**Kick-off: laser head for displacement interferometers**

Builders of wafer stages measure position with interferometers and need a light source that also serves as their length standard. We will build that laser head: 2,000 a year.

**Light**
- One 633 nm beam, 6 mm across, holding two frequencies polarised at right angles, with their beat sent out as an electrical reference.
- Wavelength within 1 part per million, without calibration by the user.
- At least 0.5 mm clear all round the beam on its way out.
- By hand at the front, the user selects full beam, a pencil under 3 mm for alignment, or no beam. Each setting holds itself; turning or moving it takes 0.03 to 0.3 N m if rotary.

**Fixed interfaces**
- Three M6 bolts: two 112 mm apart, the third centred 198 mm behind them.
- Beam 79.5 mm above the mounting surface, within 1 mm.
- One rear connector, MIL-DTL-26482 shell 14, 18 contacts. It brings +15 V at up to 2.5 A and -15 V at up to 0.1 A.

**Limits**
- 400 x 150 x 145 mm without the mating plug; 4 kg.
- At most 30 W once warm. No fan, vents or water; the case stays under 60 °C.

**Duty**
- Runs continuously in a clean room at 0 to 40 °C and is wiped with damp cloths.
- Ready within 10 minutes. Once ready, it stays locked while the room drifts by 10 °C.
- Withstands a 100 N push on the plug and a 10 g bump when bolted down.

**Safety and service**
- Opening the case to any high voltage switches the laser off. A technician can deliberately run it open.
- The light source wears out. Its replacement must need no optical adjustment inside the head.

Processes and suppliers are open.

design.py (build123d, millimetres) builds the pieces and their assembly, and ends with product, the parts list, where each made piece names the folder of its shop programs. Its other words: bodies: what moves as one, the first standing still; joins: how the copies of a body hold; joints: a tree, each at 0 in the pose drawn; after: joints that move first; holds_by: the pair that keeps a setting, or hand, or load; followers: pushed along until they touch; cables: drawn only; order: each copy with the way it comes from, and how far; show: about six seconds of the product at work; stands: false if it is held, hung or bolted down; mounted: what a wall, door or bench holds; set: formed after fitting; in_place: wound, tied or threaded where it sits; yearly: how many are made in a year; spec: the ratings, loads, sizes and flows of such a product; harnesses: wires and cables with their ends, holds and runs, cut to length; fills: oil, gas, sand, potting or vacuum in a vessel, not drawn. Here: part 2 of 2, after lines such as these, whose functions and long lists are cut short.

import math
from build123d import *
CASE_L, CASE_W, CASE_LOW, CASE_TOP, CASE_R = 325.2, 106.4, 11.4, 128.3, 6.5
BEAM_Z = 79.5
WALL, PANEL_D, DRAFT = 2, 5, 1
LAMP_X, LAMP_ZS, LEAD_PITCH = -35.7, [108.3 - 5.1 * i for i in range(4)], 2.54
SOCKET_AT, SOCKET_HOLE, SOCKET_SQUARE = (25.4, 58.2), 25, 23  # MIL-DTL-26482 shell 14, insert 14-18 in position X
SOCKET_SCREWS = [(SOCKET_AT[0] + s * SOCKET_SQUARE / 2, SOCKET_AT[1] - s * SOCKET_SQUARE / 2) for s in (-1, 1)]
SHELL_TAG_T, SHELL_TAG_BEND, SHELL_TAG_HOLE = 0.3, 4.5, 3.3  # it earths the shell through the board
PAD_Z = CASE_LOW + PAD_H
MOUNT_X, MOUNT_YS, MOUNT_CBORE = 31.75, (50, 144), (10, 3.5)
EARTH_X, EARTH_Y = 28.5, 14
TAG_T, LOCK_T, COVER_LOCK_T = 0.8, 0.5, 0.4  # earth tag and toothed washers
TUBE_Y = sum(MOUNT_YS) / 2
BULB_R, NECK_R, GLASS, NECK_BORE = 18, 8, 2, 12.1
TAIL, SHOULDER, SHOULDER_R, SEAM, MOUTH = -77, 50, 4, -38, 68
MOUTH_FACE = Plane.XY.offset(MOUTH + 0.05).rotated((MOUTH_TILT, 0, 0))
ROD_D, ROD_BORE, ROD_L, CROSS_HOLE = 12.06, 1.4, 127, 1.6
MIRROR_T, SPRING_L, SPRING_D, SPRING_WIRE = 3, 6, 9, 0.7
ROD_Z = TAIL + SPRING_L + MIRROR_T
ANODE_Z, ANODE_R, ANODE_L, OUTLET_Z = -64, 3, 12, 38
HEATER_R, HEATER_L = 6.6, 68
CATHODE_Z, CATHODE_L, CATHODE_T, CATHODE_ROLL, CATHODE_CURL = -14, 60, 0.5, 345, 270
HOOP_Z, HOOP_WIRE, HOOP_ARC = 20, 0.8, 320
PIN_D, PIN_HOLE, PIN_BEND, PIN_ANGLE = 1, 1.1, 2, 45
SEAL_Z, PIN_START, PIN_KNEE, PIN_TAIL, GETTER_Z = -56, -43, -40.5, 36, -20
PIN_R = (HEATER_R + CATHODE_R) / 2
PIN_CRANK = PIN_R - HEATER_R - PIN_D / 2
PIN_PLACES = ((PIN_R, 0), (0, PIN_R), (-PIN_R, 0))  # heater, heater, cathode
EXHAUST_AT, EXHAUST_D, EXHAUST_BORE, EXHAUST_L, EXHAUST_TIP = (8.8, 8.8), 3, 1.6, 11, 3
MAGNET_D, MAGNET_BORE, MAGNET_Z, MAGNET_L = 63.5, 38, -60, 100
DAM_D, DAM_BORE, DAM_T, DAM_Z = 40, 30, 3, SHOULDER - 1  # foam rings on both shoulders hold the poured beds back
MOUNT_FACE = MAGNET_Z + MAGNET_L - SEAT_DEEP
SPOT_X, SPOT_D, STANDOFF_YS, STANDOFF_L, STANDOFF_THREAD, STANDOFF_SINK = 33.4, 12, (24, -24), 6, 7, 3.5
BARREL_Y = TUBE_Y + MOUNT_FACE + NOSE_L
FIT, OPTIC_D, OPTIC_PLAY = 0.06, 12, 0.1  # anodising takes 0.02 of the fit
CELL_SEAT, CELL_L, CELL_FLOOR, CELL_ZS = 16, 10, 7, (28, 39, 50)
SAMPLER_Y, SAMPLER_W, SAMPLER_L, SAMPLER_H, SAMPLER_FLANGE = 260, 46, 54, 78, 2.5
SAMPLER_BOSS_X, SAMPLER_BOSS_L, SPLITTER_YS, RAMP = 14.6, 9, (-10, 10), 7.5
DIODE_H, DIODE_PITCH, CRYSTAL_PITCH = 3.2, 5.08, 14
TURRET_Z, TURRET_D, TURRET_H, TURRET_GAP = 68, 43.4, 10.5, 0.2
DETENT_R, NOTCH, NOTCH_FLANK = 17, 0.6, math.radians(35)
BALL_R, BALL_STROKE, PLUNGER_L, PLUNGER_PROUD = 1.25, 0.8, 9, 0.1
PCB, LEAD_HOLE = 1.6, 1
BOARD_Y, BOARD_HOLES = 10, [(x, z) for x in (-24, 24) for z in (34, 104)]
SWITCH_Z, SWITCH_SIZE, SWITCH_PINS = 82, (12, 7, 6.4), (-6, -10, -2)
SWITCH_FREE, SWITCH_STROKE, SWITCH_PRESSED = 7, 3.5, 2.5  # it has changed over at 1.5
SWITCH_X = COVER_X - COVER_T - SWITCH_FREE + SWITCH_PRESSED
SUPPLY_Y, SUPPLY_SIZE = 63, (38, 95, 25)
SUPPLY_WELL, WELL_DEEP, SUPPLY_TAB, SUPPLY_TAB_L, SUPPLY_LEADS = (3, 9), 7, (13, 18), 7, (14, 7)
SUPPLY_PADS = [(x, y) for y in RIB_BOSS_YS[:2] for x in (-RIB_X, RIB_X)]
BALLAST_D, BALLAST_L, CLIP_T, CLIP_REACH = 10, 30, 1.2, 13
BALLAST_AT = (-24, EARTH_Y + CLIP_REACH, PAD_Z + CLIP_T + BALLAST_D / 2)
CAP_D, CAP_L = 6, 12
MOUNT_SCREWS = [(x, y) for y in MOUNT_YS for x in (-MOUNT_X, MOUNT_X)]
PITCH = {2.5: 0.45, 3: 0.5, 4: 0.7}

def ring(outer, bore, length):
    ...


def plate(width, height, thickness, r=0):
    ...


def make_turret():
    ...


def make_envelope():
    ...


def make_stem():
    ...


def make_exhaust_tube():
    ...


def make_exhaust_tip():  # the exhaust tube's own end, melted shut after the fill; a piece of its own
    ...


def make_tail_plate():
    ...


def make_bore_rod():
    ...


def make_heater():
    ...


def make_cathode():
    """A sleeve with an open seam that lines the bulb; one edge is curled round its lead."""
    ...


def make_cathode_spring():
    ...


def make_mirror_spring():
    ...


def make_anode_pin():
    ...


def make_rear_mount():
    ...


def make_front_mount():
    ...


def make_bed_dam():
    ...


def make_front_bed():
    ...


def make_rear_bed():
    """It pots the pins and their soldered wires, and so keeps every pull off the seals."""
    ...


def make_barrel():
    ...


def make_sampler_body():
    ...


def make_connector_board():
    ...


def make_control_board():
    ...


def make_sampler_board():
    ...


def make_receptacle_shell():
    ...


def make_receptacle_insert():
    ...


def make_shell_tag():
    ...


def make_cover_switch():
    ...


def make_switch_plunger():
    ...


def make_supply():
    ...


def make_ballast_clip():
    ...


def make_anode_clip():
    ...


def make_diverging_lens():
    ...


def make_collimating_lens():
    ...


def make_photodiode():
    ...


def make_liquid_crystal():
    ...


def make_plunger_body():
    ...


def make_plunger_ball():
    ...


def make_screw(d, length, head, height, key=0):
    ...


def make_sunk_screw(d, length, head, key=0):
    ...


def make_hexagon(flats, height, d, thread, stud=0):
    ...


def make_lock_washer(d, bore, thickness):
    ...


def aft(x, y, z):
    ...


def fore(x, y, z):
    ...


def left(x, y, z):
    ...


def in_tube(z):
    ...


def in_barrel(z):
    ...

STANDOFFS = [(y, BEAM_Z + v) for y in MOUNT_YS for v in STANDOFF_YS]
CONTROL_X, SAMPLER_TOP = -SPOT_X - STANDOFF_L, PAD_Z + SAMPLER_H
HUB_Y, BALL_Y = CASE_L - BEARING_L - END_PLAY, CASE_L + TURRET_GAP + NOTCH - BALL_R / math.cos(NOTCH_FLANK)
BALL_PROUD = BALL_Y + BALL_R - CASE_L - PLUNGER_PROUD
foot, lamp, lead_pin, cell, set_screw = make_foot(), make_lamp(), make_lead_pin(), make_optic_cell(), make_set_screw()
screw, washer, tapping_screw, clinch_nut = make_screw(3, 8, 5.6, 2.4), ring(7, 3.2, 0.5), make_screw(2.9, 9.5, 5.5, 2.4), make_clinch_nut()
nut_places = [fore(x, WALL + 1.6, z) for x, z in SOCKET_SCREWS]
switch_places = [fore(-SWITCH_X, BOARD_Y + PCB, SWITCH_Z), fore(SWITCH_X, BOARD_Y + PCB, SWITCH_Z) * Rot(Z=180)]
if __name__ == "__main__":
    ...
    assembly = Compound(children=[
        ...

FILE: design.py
        aft(SOCKET_AT[0], WALL, SOCKET_AT[1]) * make_receptacle_shell(),  # Receptacle shell-1
        aft(SOCKET_AT[0], WALL, SOCKET_AT[1]) * make_receptacle_insert(),  # Receptacle insert-1
        *[aft(x, 0, z) * make_sunk_screw(2.5, 8, 5) for x, z in SOCKET_SCREWS],  # Receptacle screw
        nut_places[0] * Rot(Z=45) * make_shell_tag(),  # Shell tag-1
        *[place * Pos(Z=z) * make_hexagon(5, 2.75, 2.5, 2.75) for place, z in zip(nut_places, (SHELL_TAG_T, 0))],  # Receptacle nut
        *[aft(LAMP_X, 4, z) * lamp for z in LAMP_ZS[:3]],  # Green LED
        aft(LAMP_X, 4, LAMP_ZS[3]) * lamp,  # Amber LED-1
        fore(0, BOARD_Y, 0) * make_connector_board(),  # Connector board-1
        *[fore(x, BOARD_Y + PCB, z) * tapping_screw for x, z in BOARD_HOLES],  # Tapping screw
        *[place * make_cover_switch() for place in switch_places],  # Cover switch
        *[place * make_switch_plunger() for place in switch_places],  # Switch plunger
        in_tube(0) * make_stem(),  # Stem-1
        in_tube(0) * make_envelope(),  # Envelope-1
        in_tube(0) * MOUTH_FACE.location * ring(2 * NECK_R, 0, GLASS),  # Window-1
        in_tube(TAIL - GLASS) * make_tail_plate(),  # Tail plate-1
        in_tube(-SHOULDER) * Pos(*EXHAUST_AT) * Rot(X=180) * make_exhaust_tube(),  # Exhaust tube-1
        in_tube(-SHOULDER - EXHAUST_L) * Pos(*EXHAUST_AT) * Rot(X=180) * make_exhaust_tip(),  # Exhaust tip-1
        in_tube(ROD_Z) * make_bore_rod(),  # Bore rod-1
        in_tube(ROD_Z - MIRROR_T) * ring(OPTIC_D, 0, MIRROR_T),  # Rear mirror-1
        in_tube(ROD_Z + ROD_L) * ring(OPTIC_D, 0, MIRROR_T),  # Output mirror-1
        *[in_tube(z) * make_mirror_spring() for z in (TAIL, MOUTH - SPRING_L)],  # Mirror spring
        in_tube(-HEATER_L / 2) * make_heater(),  # Heater-1
        in_tube(CATHODE_Z) * Rot(Z=math.degrees(CATHODE_T / (PIN_R + PIN_CRANK))) * make_cathode(),  # Cathode-1
        in_tube(HOOP_Z) * Rot(Z=180 + (CATHODE_ROLL - HOOP_ARC) / 2) * make_cathode_spring(),  # Cathode spring-1
        *[in_tube(PIN_START) * Pos(*p) * Rot(Z=a) * lead_pin for p, a in zip(PIN_PLACES, (0, 90, 0))],  # Lead pin
        *[in_tube(SEAL_Z) * Pos(*p) * ring(PIN_D, 0, PIN_START - SEAL_Z) for p in PIN_PLACES],  # Seal pin
        in_tube(GETTER_Z) * Pos(PIN_D / 2 - PIN_R - PIN_CRANK, 0) * Rot(Y=90) * plate(5, 4, 0.6),  # Getter-1
        Pos(0, TUBE_Y + ANODE_Z, BEAM_Z - ANODE_R - ANODE_L) * make_anode_pin(),  # Anode pin-1
        Pos(0, TUBE_Y + ANODE_Z, BEAM_Z - NECK_R) * make_anode_clip(),  # Anode clip-1
        fore(SUPPLY_WELL[0], SUPPLY_Y + WELL_DEEP, PAD_Z + SUPPLY_WELL[1]) * make_anode_clip(),  # Anode clip-2
        in_tube(MAGNET_Z) * ring(MAGNET_D, MAGNET_BORE, MAGNET_L),  # Magnet-1
        aft(0, TUBE_Y - MOUNT_FACE, BEAM_Z) * make_rear_mount(),  # Rear mount-1
        in_tube(MOUNT_FACE) * make_front_mount(),  # Front mount-1
        *[in_tube(z) * make_bed_dam() for z in (-DAM_Z - DAM_T, DAM_Z)],  # Bed dam
        in_tube(0) * make_rear_bed(),  # Rear tube bed-1
        in_tube(0) * make_front_bed(),  # Front tube bed-1
        *[Pos(x, y, CASE_LOW + MOUNT_CBORE[1]) * Rot(X=180) * make_screw(4, 12, 8, 3.1) for x, y in MOUNT_SCREWS[:2]],  # Rear mount screw
        *[Pos(x, y, CASE_LOW) * Rot(X=180) * make_sunk_screw(4, 16, 9, 2.5) for x, y in MOUNT_SCREWS[2:]],  # Front mount screw
        in_barrel(0) * make_barrel(),  # Expander barrel-1
        in_barrel(0) * make_diverging_lens(),  # Diverging lens-1
        *[in_barrel(z) * cell for z in CELL_ZS],  # Optic holder
        in_barrel(CELL_ZS[0] + CELL_FLOOR) * make_collimating_lens(),  # Collimating lens-1
        in_barrel(CELL_ZS[1] + CELL_FLOOR) * ring(OPTIC_D, 0, 1),  # Quarter-wave plate-1
        in_barrel(CELL_ZS[2] + CELL_FLOOR) * ring(OPTIC_D, 0, 1),  # Half-wave plate-1
        *[left((FIT - CELL_SEAT) / 2 - 4, BARREL_Y + z + CELL_L / 2, BEAM_Z) * set_screw for z in CELL_ZS],  # Set screw
        Pos(0, SAMPLER_Y, PAD_Z) * make_sampler_body(),  # Sampler body-1
        *[Pos(0, SAMPLER_Y + y, BEAM_Z) * Rot(X=45) * plate(14, 16, 0.5) for y in SPLITTER_YS],  # Beam splitter
        Pos(0, SAMPLER_Y, SAMPLER_TOP) * make_sampler_board(),  # Sampler board-1
        *[Pos(x, SAMPLER_Y, SAMPLER_TOP + PCB) * tapping_screw for x in (-SAMPLER_BOSS_X, SAMPLER_BOSS_X)],  # Tapping screw
        *[Pos(0, SAMPLER_Y + y, SAMPLER_TOP) * make_photodiode() for y in SPLITTER_YS],
        *[Pos(0, SAMPLER_Y + y, SAMPLER_TOP - DIODE_H - 0.3) * ring(8, 0, 0.3) for y in SPLITTER_YS],  # Polariser
        Pos(0, SAMPLER_Y + SPLITTER_YS[1], SAMPLER_TOP) * make_liquid_crystal(),  # Liquid crystal-1
        *[left(-SPOT_X, y, z) * make_hexagon(5.5, STANDOFF_L, 3, 4.5, 6) for y, z in STANDOFFS],  # Standoff
        left(CONTROL_X, TUBE_Y, BEAM_Z) * make_control_board(),  # Control board-1
        *[left(CONTROL_X - PCB, y, z) * make_screw(3, 5, 5.6, 2.4) for y, z in STANDOFFS],  # Board screw
        Pos(0, SUPPLY_Y, PAD_Z) * make_supply(),  # High-voltage supply-1
        *[Pos(x, y, PAD_Z + SUPPLY_SIZE[2]) * make_screw(3, 30, 5.6, 2.4) for x, y in SUPPLY_PADS],  # Supply screw
        left(BALLAST_AT[0] + BALLAST_L / 2, *BALLAST_AT[1:]) * ring(BALLAST_D, 0, BALLAST_L),  # Ballast resistor-1
        Pos(-EARTH_X, *BALLAST_AT[1:]) * make_ballast_clip(),  # Ballast clip-1
        Pos(-EARTH_X, EARTH_Y, PAD_Z + 2 * CLIP_T) * ring(9, 4.3, 0.8),  # Clip washer-1
        Pos(-EARTH_X, EARTH_Y, PAD_Z + 2 * CLIP_T + 0.8) * make_screw(4, 8, 8, 3.1),  # Clip screw-1
        Pos(EARTH_X, EARTH_Y, PAD_Z) * make_lock_washer(4, 4.3, LOCK_T),  # Lock washer-1
        Pos(EARTH_X, EARTH_Y, PAD_Z + TAG_T + LOCK_T) * make_screw(4, 6, 8, 3.1),  # Earth screw-1
        fore(0, CASE_L + TURRET_GAP, TURRET_Z) * make_turret(),  # Shutter turret-1
        aft(0, HUB_Y, TURRET_Z) * ring(9, 3.2, 0.8),  # Turret washer-1
        aft(0, HUB_Y - 0.8, TURRET_Z) * tapping_screw,  # Tapping screw-7
        fore(0, CASE_L, TURRET_Z - DETENT_R) * make_plunger_body(),  # Plunger body-1
        fore(0, BALL_Y + BALL_R - BALL_STROKE, TURRET_Z - DETENT_R) * make_plunger_ball(),  # Plunger ball-1
    ])


def copies(name, *numbers):
    return [f"{name}-{n}" for n in numbers]


def put(names, way, travel=30):
    return {"put": [names] if isinstance(names, str) else names, "from": way, "travel": travel}


def group(name, first, *steps):
    return {"group": name, "steps": [{"put": [first]}, *steps]}


def bought(name, material, finish, grams, **more):
    return {"bought": name, "material": material, "finish": finish, "grams": grams, **more}


def thread(male, d, z0, z1):
    return {"male": male, "d": d, "pitch": PITCH[d], "from": [0, 0, z0], "to": [0, 0, z1]}


def supply_end(by, place, proud=0, **more):
    return {"on": "High-voltage supply-1", "by": by, "at": [place[0], SUPPLY_Y - proud, PAD_Z + place[1]], "out": REAR, "row": RIGHT, **more}


def ballast_lead(dy):
    return {"on": "Ballast resistor-1", "by": "lead", "at": [BALLAST_AT[0] + BALLAST_L / 2, BALLAST_AT[1], BALLAST_AT[2] + dy], "out": RIGHT}


def high_voltage(net, start, end):
    return {"kind": "1x0.34 silicone cable 15 kV", "d": 2.6, "from": start, "to": end, "cores": [[net, "1", "1", "red", 0.0035]]}


def tube_pin(n):
    x, y = PIN_PLACES[n - 1]
    return {"on": f"Seal pin-{n}", "by": "solder", "at": [-x, TUBE_Y + SEAL_Z, BEAM_Z + y], "out": REAR}


def on_magnet(x, up, along, gap=2):
    """A dab of silicone on the magnet's end."""
    return {"by": "glue", "on": "Magnet-1", "at": [x, TUBE_Y + MAGNET_Z - gap, BEAM_Z + up], "along": along}


RIGHT, LEFT, FRONT, REAR, ABOVE, BELOW = [1, 0, 0], [-1, 0, 0], [0, 1, 0], [0, -1, 0], [0, 0, 1], [0, 0, -1]
MADE = {
    "Base": ("aluminium A380", "aluminium"), "Foot": ("aluminium 6061-T6", "black anodised aluminium"),
    "Left cover": ("aluminium 5052-H32", "#8f8e88 paint"), "Right cover": ("aluminium 5052-H32", "#8f8e88 paint"),
    "Top rail": ("aluminium 6063-T6", "#d9d7d0 paint"), "Bottom rail": ("aluminium 6063-T6", "#d9d7d0 paint"),
    "Rear panel": ("PC-ABS V0", "#d6d2c8 plastic"), "Front panel": ("PC-ABS V0", "#d6d2c8 plastic"),
    "Shutter turret": ("acetal (POM)", "black plastic"), "Sampler body": ("PC-ABS V0", "black plastic"),
    "Serial label": ("PET", "#bfc1c8 plastic"), "Warning label": ("PET", "#f0ae10 plastic"), "Tamper label": ("PET", "#e4e4ee plastic"),
    "Base label": ("PET", "#efefec plastic"),
    **dict.fromkeys(("Stem", "Envelope", "Tail plate", "Bore rod", "Exhaust tube", "Exhaust tip"), ("borosilicate glass 3.3", "clear")),
    "Mirror spring": ("stainless steel 304", "stainless steel"), "Cathode spring": ("stainless steel 304", "stainless steel"),
    "Heater": ("copper winding", "copper"),
    "Cathode": ("aluminium 1050-H14", "aluminium"), "Lead pin": ("nickel alloy 200", "nickel"), "Anode pin": ("tungsten", "steel"),
    "Rear mount": ("aluminium A356", "aluminium"), "Front mount": ("aluminium A356", "aluminium"),
    "Rear tube bed": ("silicone", "black rubber"), "Front tube bed": ("silicone", "black rubber"), "Bed dam": ("foam", "black rubber"),
    "Expander barrel": ("aluminium 6061-T6", "black anodised aluminium"), "Optic holder": ("aluminium 6061-T6", "black anodised aluminium"),
    "Connector board": ("FR4", "green plastic"), "Control board": ("FR4", "green plastic"), "Sampler board": ("FR4", "green plastic"),
}
STAKED = ("Top rail", "Bottom rail")
RECEPTACLE = "bayonet receptacle MIL-DTL-26482 14-18SX (insert turned 90 deg), square flange, board tails"
SWITCH = "momentary push switch, changeover, stroke 3.5, 1 A 25 V DC, right-angle PCB"
PLUNGER = "ball plunger M4 x 9, slot, steel, 4 to 9 N, nylon thread lock patch"
OPTICS = ("Collimating lens-1", "Quarter-wave plate-1", "Half-wave plate-1")
LINK = (("+15V", "red", 0.8), ("+15V", "red", 0.8), ("GND", "black", 0.8), ("GND", "black", 0.8),
        ("-15V", "violet", 0.02), ("READY", "green", 0.01), ("REF_P", "white", 0.03), ("REF_N", "grey", 0.03))
SAMPLE = (("LC_A", "yellow", 0.001), ("LC_B", "orange", 0.001), ("FUSED_15V>+15V", "red", 0.005), ("-15V", "violet", 0.005),
          ("TUNE", "blue", 0.001), ("GND", "black", 0.005), ("BEAT_IN", "white", 0.001), ("GND", "black", 0.005))

product = {
    "name": "Interferometer laser head",
    "yearly": 2000,
    "pieces": {
        **{name: {"folder": name.lower().replace(" ", "_"), "material": material, "finish": finish, "set": name in STAKED}
           for name, (material, finish) in MADE.items()},
        "Foot screw": {"bought": "ISO4762 M4x12", "finish": "zinc steel"}, "Pan screw": {"bought": "ISO7045 M3x8"}, "Washer": {"bought": "ISO7089 M3"},
        "Panel screw": {"bought": "ISO10642 M3x12"}, "Clinch nut": {"bought": "CLINCH M3"}, "Receptacle nut": {"bought": "ISO10511 M2.5"},
        "Tapping screw": {"bought": "TAPPING 2.9x9.5"}, "Set screw": {"bought": "ISO4026 M3x4"}, "Board screw": {"bought": "ISO7045 M3x5"},
        "Rear mount screw": {"bought": "ISO7045 M4x12"}, "Front mount screw": {"bought": "ISO10642 M4x16", "finish": "blackened steel"},
        "Supply screw": {"bought": "ISO7045 M3x30"}, "Clip screw": {"bought": "ISO7045 M4x8"}, "Earth screw": {"bought": "ISO7045 M4x6"},
        "Receptacle screw": bought("countersunk cross screw ISO 7046 M2.5 x 8", "stainless steel 304", "stainless steel", 0.3, threads=[thread(True, 2.5, -1.5, -8)]),
        "Clip washer": {"bought": "ISO7089 M4"}, "Lock washer": bought("toothed lock washer DIN 6797 A M4", "spring steel", "zinc steel", 0.1),
        "Front panel screw": {"bought": "ISO10642 M3x10"},
        "Cover lock washer": bought("toothed lock washer DIN 6797 A M3", "spring steel", "zinc steel", 0.05),
        "Shell tag": bought("solder tag M3, tail bent up 90 deg", "brass", "tin", 0.12),
        "Turret washer": bought("large or penny washer ISO7093 M3, 9 x 0.8, zinc steel", "mild steel", "zinc steel", 0.35),
        "Standoff": bought("male-female hexagon standoff M3 x 6 + 6, 5.5 across flats, brass", "brass", "brass", 1.4,
                           threads=[thread(True, 3, -0.75, -6), thread(False, 3, 6, 1.5)]),
        "Plunger body": bought(PLUNGER, "mild steel", "blackened steel", 0.67, threads=[thread(True, 4, -PLUNGER_L, 0)]),
        "Plunger ball": bought(PLUNGER, "hardened steel", "hardened steel", 0.06),
        "Receptacle shell": bought(RECEPTACLE, "aluminium", "nickel", 12), "Receptacle insert": bought(RECEPTACLE, "pbt", "#3c404a plastic", 9),
        "Cover switch": bought(SWITCH, "pbt", "black plastic", 1.6), "Switch plunger": bought(SWITCH, "acetal", "white plastic", 0.1),
        "Green LED": bought("green T-1 LED, 3.2 mm, 10 mA", "epoxy", "#0c8a50 plastic", 0.15),
        "Amber LED": bought("amber T-1 LED, 3.2 mm, 10 mA", "epoxy", "#b8680c plastic", 0.15),
        "Rear mirror": bought("flat laser mirror 12 x 3, 99.9 % at 633 nm", "glass", "clear glass", 0.8),
        "Output mirror": bought("concave laser mirror 12 x 3, R 132, passes 1 % at 633 nm", "glass", "clear glass", 0.8),
        "Window": bought("polished laser window 16 x 2, anti-reflection coated 633 nm, bare rim", "borosilicate glass 3.3", "clear glass", 0.9),
        "Seal pin": bought("glass-beaded tungsten lead-in 1 x 13 with nickel ends, for borosilicate 3.3", "tungsten", "nickel", 0.15),
        "Getter": bought("zirconium alloy getter on nickel strip, 5 x 4", "nickel", "steel", 0.08),
        "Magnet": bought("alnico 5 sleeve magnet 63.5 x 38 x 100, ground, magnetised along", "alnico", "steel", 1485),
        "Diverging lens": bought("singlet lens 6 mm, biconcave, f -6 mm, coated 633 nm", "glass", "clear glass", 0.15),
        "Collimating lens": bought("singlet lens 12 mm, plano-convex, f 40 mm, coated 633 nm", "glass", "clear glass", 0.6),
        "Quarter-wave plate": bought("quartz quarter-wave plate 12 x 1, 633 nm", "glass", "clear glass", 0.3),
        "Half-wave plate": bought("quartz half-wave plate 12 x 1, 633 nm", "glass", "clear glass", 0.3),
        "Beam splitter": bought("non-polarising plate beam splitter 14 x 16 x 0.5, 5 % at 633 nm", "glass", "clear glass", 0.3),
        "Polariser": bought("linear polariser disc 8 x 0.3", "glass", "dark grey plastic", 0.04),  # the first is set at 45 degrees
        "Photodiode": bought("silicon PIN photodiode BPX61, TO-39", "steel", "nickel", 0.8),
        "Liquid crystal": bought("twisted nematic liquid crystal rotator 12 x 16, two pins, 5 V", "glass", "clear glass", 1),
        "High-voltage supply": bought("potted helium-neon laser supply module, 15 V 11 W in, 1.7 kV 3.5 mA out, 10 kV start, pin and tab outputs",
                                      "epoxy", "black plastic", 190),
        "Ballast resistor": bought("insulated wirewound ballast resistor 82 k, 5 W, 15 kV sleeve, with leads", "ceramic", "white plastic", 6),
        "Anode clip": bought("insulated push-on anode clip for a 1 mm pin, 15 kV", "pbt", "red plastic", 0.8),
        "Ballast clip": bought("nylon P-clip 10 mm, 10 wide, M4, black", "pa6", "black plastic", 0.85, flexible=True),
    },
    # The barrel shifts, and the optic holders turn and slide, until their screws lock them; they count as frame
    "bodies": {"frame": ["Base-1"], "turret": ["Shutter turret-1", "Turret washer-1", "Tapping screw-7"], "ball": ["Plunger ball-1"],
               "plunger 1": ["Switch plunger-1"], "plunger 2": ["Switch plunger-2"]},
    "joins": [
        *[[f"Clinch nut-{n}", f"{side} cover-1", "press"] for side, nuts in (("Left", (1, 3)), ("Right", (2, 4))) for n in nuts],
        ["Top rail-1", "Right cover-1", "stake"], ["Bottom rail-1", "Right cover-1", "stake"], ["Base label-1", "Base-1", "glue"],
        *[[label, "Rear panel-1", "glue"] for label in ("Serial label-1", "Warning label-1", "Tamper label-1", "Tamper label-2")],
        *[[part, "Connector board-1", "solder"]
          for part in ("Receptacle insert-1", "Shell tag-1", "Amber LED-1", *copies("Green LED", 1, 2, 3), *copies("Cover switch", 1, 2))],
        *[[part, "Sampler board-1", "solder"] for part in ("Photodiode-1", "Photodiode-2", "Liquid crystal-1")],
        # Glass is fused to glass and to the beaded pins in a small flame, and flame-annealed, before the mirrors go in. The stem's neck is
        # fused all round the rod between anode and bulb, which fixes the rod and leaves the discharge no way but the bore.
        *[[part, "Stem-1", "weld"] for part in ("Envelope-1", "Bore rod-1", "Exhaust tube-1", "Anode pin-1", *copies("Seal pin", 1, 2, 3))],
        *[[f"Lead pin-{n}", f"Seal pin-{n}", "weld"] for n in (1, 2, 3)],
        ["Window-1", "Envelope-1", "weld"], ["Tail plate-1", "Stem-1", "weld"],  # by laser at the rim, so that mirrors and springs stay cool
        ["Heater-1", "Bore rod-1", "glue"],  # ceramic cement
        *[[pin, "Heater-1", "solder"] for pin in copies("Lead pin", 1, 2)],  # silver solder
        ["Exhaust tip-1", "Exhaust tube-1", "weld"], ["Getter-1", "Lead pin-3", "weld"], ["Cathode-1", "Lead pin-3", "crimp"],
        ["Cathode spring-1", "Cathode-1", "press"],
        ["Anode clip-1", "Anode pin-1", "clamp"], ["Anode clip-2", "High-voltage supply-1", "clamp"], ["Ballast clip-1", "Ballast resistor-1", "clamp"],
        ["Magnet-1", "Rear mount-1", "glue"], ["Magnet-1", "Rear tube bed-1", "glue"], ["Rear tube bed-1", "Stem-1", "glue"],
        ["Magnet-1", "Front mount-1", "glue"], ["Front tube bed-1", "Front mount-1", "glue"], ["Front tube bed-1", "Envelope-1", "glue"],
        ["Diverging lens-1", "Expander barrel-1", "glue"], *[[optic, f"Optic holder-{n}", "glue"] for n, optic in enumerate(OPTICS, 1)],
        *[[f"Beam splitter-{n}", "Sampler body-1", "glue"] for n in (1, 2)], *[[f"Polariser-{n}", f"Photodiode-{n}", "glue"] for n in (1, 2)],
    ],
    "joints": [
        {"name": "shutter", "type": "hinge", "on": "frame", "moves": "turret", "at": [0, CASE_L, TURRET_Z], "axis": FRONT,
         "holds_by": ["Plunger ball-1", "Shutter turret-1"]},
        {"name": "detent", "type": "slide", "on": "frame", "moves": "ball", "at": [0, BALL_Y, TURRET_Z - DETENT_R], "axis": REAR,
         "range": [BALL_PROUD - BALL_STROKE, BALL_PROUD]},
        # Each plunger stands pressed, and springs out only when its cover is unscrewed and taken off
        *[{"name": f"interlock {n}", "type": "slide", "on": "frame", "moves": f"plunger {n}", "axis": [-side, 0, 0],
           "at": [side * SWITCH_X, BOARD_Y + PCB + SWITCH_SIZE[2] / 2, SWITCH_Z],
           "range": [-SWITCH_PRESSED, SWITCH_STROKE - SWITCH_PRESSED]} for n, side in ((1, -1), (2, 1))],
    ],
    "followers": [{"joint": "detent", "between": ["Plunger ball-1", "Shutter turret-1"], "toward": -1},
                  {"joint": "interlock 1", "between": ["Switch plunger-1", "Left cover-1"], "toward": -1},
                  {"joint": "interlock 2", "between": ["Switch plunger-2", "Right cover-1"], "toward": -1}],
    "fills": [{"in": "Envelope-1", "of": "helium-neon gas", "litres": 0.06}],
    "harnesses": [
        {"name": "Anode lead", "after": "Anode clip-1",
         "ends": {"ballast": ballast_lead(2.5),
                  "anode": {"on": "Anode pin-1", "drawn": "Anode clip-1", "by": "solder", "at": [0, TUBE_Y + ANODE_Z, BEAM_Z - NECK_R - CAP_L], "out": BELOW}},
         "holds": {"dab": on_magnet(0, -27, ABOVE, MAGNET_Z - ANODE_Z)},
         "runs": [["ballast", 33, "dab", 6, "anode"]], "cables": [high_voltage("ANODE", "ballast", "anode")]},
        {"name": "Ballast lead", "after": "Anode clip-2",
         "ends": {"supply": supply_end("solder", SUPPLY_WELL, CAP_L - WELL_DEEP, drawn="Anode clip-2"), "ballast": ballast_lead(-2.5)},
         "runs": [["supply", 40, "ballast"]], "cables": [high_voltage("HV", "supply", "ballast")]},
        {"name": "Cathode lead", "after": "Bed dam-1",
         "ends": {"supply": supply_end("spade 2.8", SUPPLY_TAB, SUPPLY_TAB_L, after="@laser"), "cathode": tube_pin(3)},
         "holds": {"dab": on_magnet(24, -10, ABOVE)},
         "runs": [["supply", 41, "dab", 23, "cathode"]], "wires": [["RETURN", "supply.1", "cathode.1", "AWG22 silicone black", 0.0035]]},
        {"name": "Heater", "after": "Bed dam-1",
         "ends": {"control": {"board": "Control board-1", "ref": "J2", "after": "Board screw-1"}, "a": tube_pin(1), "b": tube_pin(2)},
         "holds": {"dab": on_magnet(-20, 16, RIGHT)},
         "runs": [["control", 38, "dab"], ["dab", 25, "a"], ["dab", 25, "b"]],
         "wires": [["HEAT_FEED", "control.1", "a.1", "AWG22 silicone red", 1.35], ["HEAT", "control.2", "b.1", "AWG22 silicone violet", 1.35]]},
        {"name": "Sampler", "after": "Board screw-1",
         "ends": {"control": {"board": "Control board-1", "ref": "J3"}, "sampler": {"board": "Sampler board-1", "ref": "J1"}},
         "runs": [{"via": ["control", 88, "sampler"], "cover": "twisted"}],
         "wires": [[net, f"control.{n}", f"sampler.{n}", "AWG26 " + colour, amps] for n, (net, colour, amps) in enumerate(SAMPLE, 1)]},
        {"name": "Link", "after": "Panel screw-1",
         "ends": {"rear": {"board": "Connector board-1", "ref": "J3"}, "control": {"board": "Control board-1", "ref": "J1"}},
         "runs": [["rear", 55, "control"]],
         "wires": [[net, f"rear.{n}", f"control.{n}", "AWG24 " + colour, amps] for n, (net, colour, amps) in enumerate(LINK, 1)]},
        {"name": "Supply feed", "after": "Earth screw-1",
         "ends": {"rear": {"board": "Connector board-1", "ref": "J2", "after": "Panel screw-1"}, "supply": supply_end("lead", SUPPLY_LEADS),
                  "earth": {"on": "Earth screw-1", "by": "ring M4", "at": [EARTH_X, EARTH_Y, PAD_Z + LOCK_T], "out": FRONT}},
         "runs": [["rear", 62, "supply"], ["rear", 42, "earth"]],
         "wires": [["HV_FEED", "rear.1", "supply.1", "AWG22 red", 0.75], ["GND", "rear.2", "supply.2", "AWG22 black", 0.75],
                   ["GND", "rear.3", "earth.1", "AWG22 green", 0.01]]},
    ],
    "order": [
        group("rod", "Bore rod-1", {"put": ["Heater-1"], "in_place": "wound"}),
        *[group(f"lead {n}", f"Lead pin-{n}", put(f"Seal pin-{n}", REAR)) for n in (1, 2, 3)],
        # The closed tube is pumped through its exhaust tube, baked at 200 C, filled and tipped off; then its getter is fired
        group("tube", "Stem-1", put("Exhaust tube-1", REAR), *[put(f"@lead {n}", FRONT) for n in (1, 2, 3)], put("Getter-1", FRONT),
              put("@rod", FRONT, 60), put("Anode pin-1", BELOW), put("Cathode-1", FRONT, 120), put("Cathode spring-1", FRONT, 60),
              put("Envelope-1", FRONT, 120), put("Rear mirror-1", REAR), put("Mirror spring-1", REAR), put("Tail plate-1", REAR),
              put("Output mirror-1", FRONT), put("Mirror spring-2", FRONT), put("Window-1", FRONT), put("Exhaust tip-1", REAR)),
        *[group(f"optic {n}", f"Optic holder-{n}", put(optic, FRONT)) for n, optic in enumerate(OPTICS, 1)],
        group("expander", "Expander barrel-1", put("Diverging lens-1", REAR), *[put(f"@optic {n}", FRONT, 50) for n in (1, 2, 3)],
              put(copies("Set screw", 1, 2, 3), LEFT)),
        # The beds cure nose down on a jig, which holds the running tube on the nose's axis and both soles in one plane
        group("laser", "Front mount-1", put("Bed dam-2", REAR), put("@tube", REAR, 50), {"put": ["Front tube bed-1"], "in_place": "poured"},
              put("Magnet-1", REAR, 140), put("Rear mount-1", REAR, 60), put("Bed dam-1", REAR, 40), {"put": ["Rear tube bed-1"], "in_place": "poured"},
              put("@expander", FRONT), put(copies("Washer", 9, 10, 11), FRONT, 70), put(copies("Pan screw", 9, 10, 11), FRONT, 70),
              put(copies("Standoff", 1, 2, 3, 4), LEFT)),
        group("detectors", "Sampler board-1", put(copies("Photodiode", 1, 2), BELOW), put(copies("Polariser", 1, 2), BELOW), put("Liquid crystal-1", BELOW)),
        group("sampler", "Sampler body-1", put(copies("Beam splitter", 1, 2), ABOVE), put("@detectors", ABOVE), put(copies("Tapping screw", 5, 6), ABOVE)),
        group("lamps", "Connector board-1", put(["Amber LED-1", *copies("Green LED", 1, 2, 3)], REAR),
              *[put([f"Cover switch-{n}", f"Switch plunger-{n}"], FRONT) for n in (1, 2)]),
        group("rear", "Rear panel-1", put(["Receptacle shell-1", "Receptacle insert-1"], FRONT), put(copies("Receptacle screw", 1, 2), REAR),
              put("Shell tag-1", FRONT), put(copies("Receptacle nut", 1, 2), FRONT), put("@lamps", FRONT), put(copies("Tapping screw", 1, 2, 3, 4), FRONT)),
        group("front", "Front panel-1", put(["Plunger body-1", "Plunger ball-1"], REAR), put("Shutter turret-1", FRONT),
              put("Turret washer-1", REAR), put("Tapping screw-7", REAR)),
        # The clinch nuts go into the flat blanks, before bending and paint
        group("left", "Left cover-1", put("Clinch nut-1", FRONT), put("Clinch nut-3", REAR)),
        group("right", "Right cover-1", put("Clinch nut-2", FRONT), put("Clinch nut-4", REAR), put(["Top rail-1", "Bottom rail-1"], LEFT)),
        {"put": ["Base-1"]}, *[put(f"Foot-{n}", BELOW) for n in (1, 2, 3)], put(copies("Foot screw", *range(1, 7)), BELOW),
        put("High-voltage supply-1", ABOVE), put(copies("Supply screw", 1, 2, 3, 4), ABOVE, 40),
        group("ballast", "Ballast resistor-1", put("Ballast clip-1", LEFT)), put("@ballast", ABOVE),
        put(["Clip washer-1", "Lock washer-1"], ABOVE), put(["Clip screw-1", "Earth screw-1"], ABOVE), put("Anode clip-2", REAR),
        put("@laser", ABOVE, 60), put(copies("Front mount screw", 1, 2), BELOW), put(copies("Rear mount screw", 1, 2), BELOW),
        {"put": ["Anode clip-1"], "path": [[0, 0, -10], [0, -40, 0]]},
        put("@sampler", ABOVE, 100), put(copies("Washer", 5, 6, 7, 8), ABOVE, 90), put(copies("Pan screw", 5, 6, 7, 8), ABOVE, 90),
        put("Control board-1", LEFT), put(copies("Board screw", 1, 2, 3, 4), LEFT),
        put("@rear", REAR), put(copies("Panel screw", 1, 2), REAR),
        {"put": ["@left"], "path": [[0, 3.5, 0], [-60, 0, 0]]}, {"put": ["@right"], "path": [[0, 3.5, 0], [60, 0, 0]]},
        put(copies("Washer", 1, 2), REAR), put(copies("Pan screw", 1, 2), REAR),
        put(copies("Cover lock washer", 1, 2), FRONT), put(copies("Pan screw", 12, 13), FRONT),
        put("@front", FRONT), put(copies("Front panel screw", 1, 2), FRONT), put(copies("Washer", 3, 4), FRONT), put(copies("Pan screw", 3, 4), FRONT),
        put(["Serial label-1", "Warning label-1", "Tamper label-1", "Tamper label-2"], REAR), put("Base label-1", BELOW),
    ],
    "show": [{"light": True, "seconds": 1.5}, {"move": {"shutter": 90}, "seconds": 1.2}, {"move": {"shutter": 180}, "seconds": 1.2},
             {"move": {"shutter": 0}, "seconds": 2}],
    "stands": False,
    "mounted": copies("Foot", 1, 2, 3),
    # The head takes both +15 V and -15 V, and its tube is sealed off at the pressure given
    "spec": {"size": [358.6, 132, 128.3], "grams": 3400, "volts": 15, "watts": 23, "range_c": [0, 40], "hot": {"Heater-1": 140},
             "vacuum": ["Stem-1", "Envelope-1", "Window-1", "Tail plate-1", "Exhaust tube-1", "Exhaust tip-1"], "mbar": 4,
             "celsius": [-40, 75],  # in storage
             "mates": [["Receptacle shell-1", "MIL-DTL-26482 shell 14"], *[[foot, "bolt slot 7.1"] for foot in copies("Foot", 1, 2, 3)]]},
}
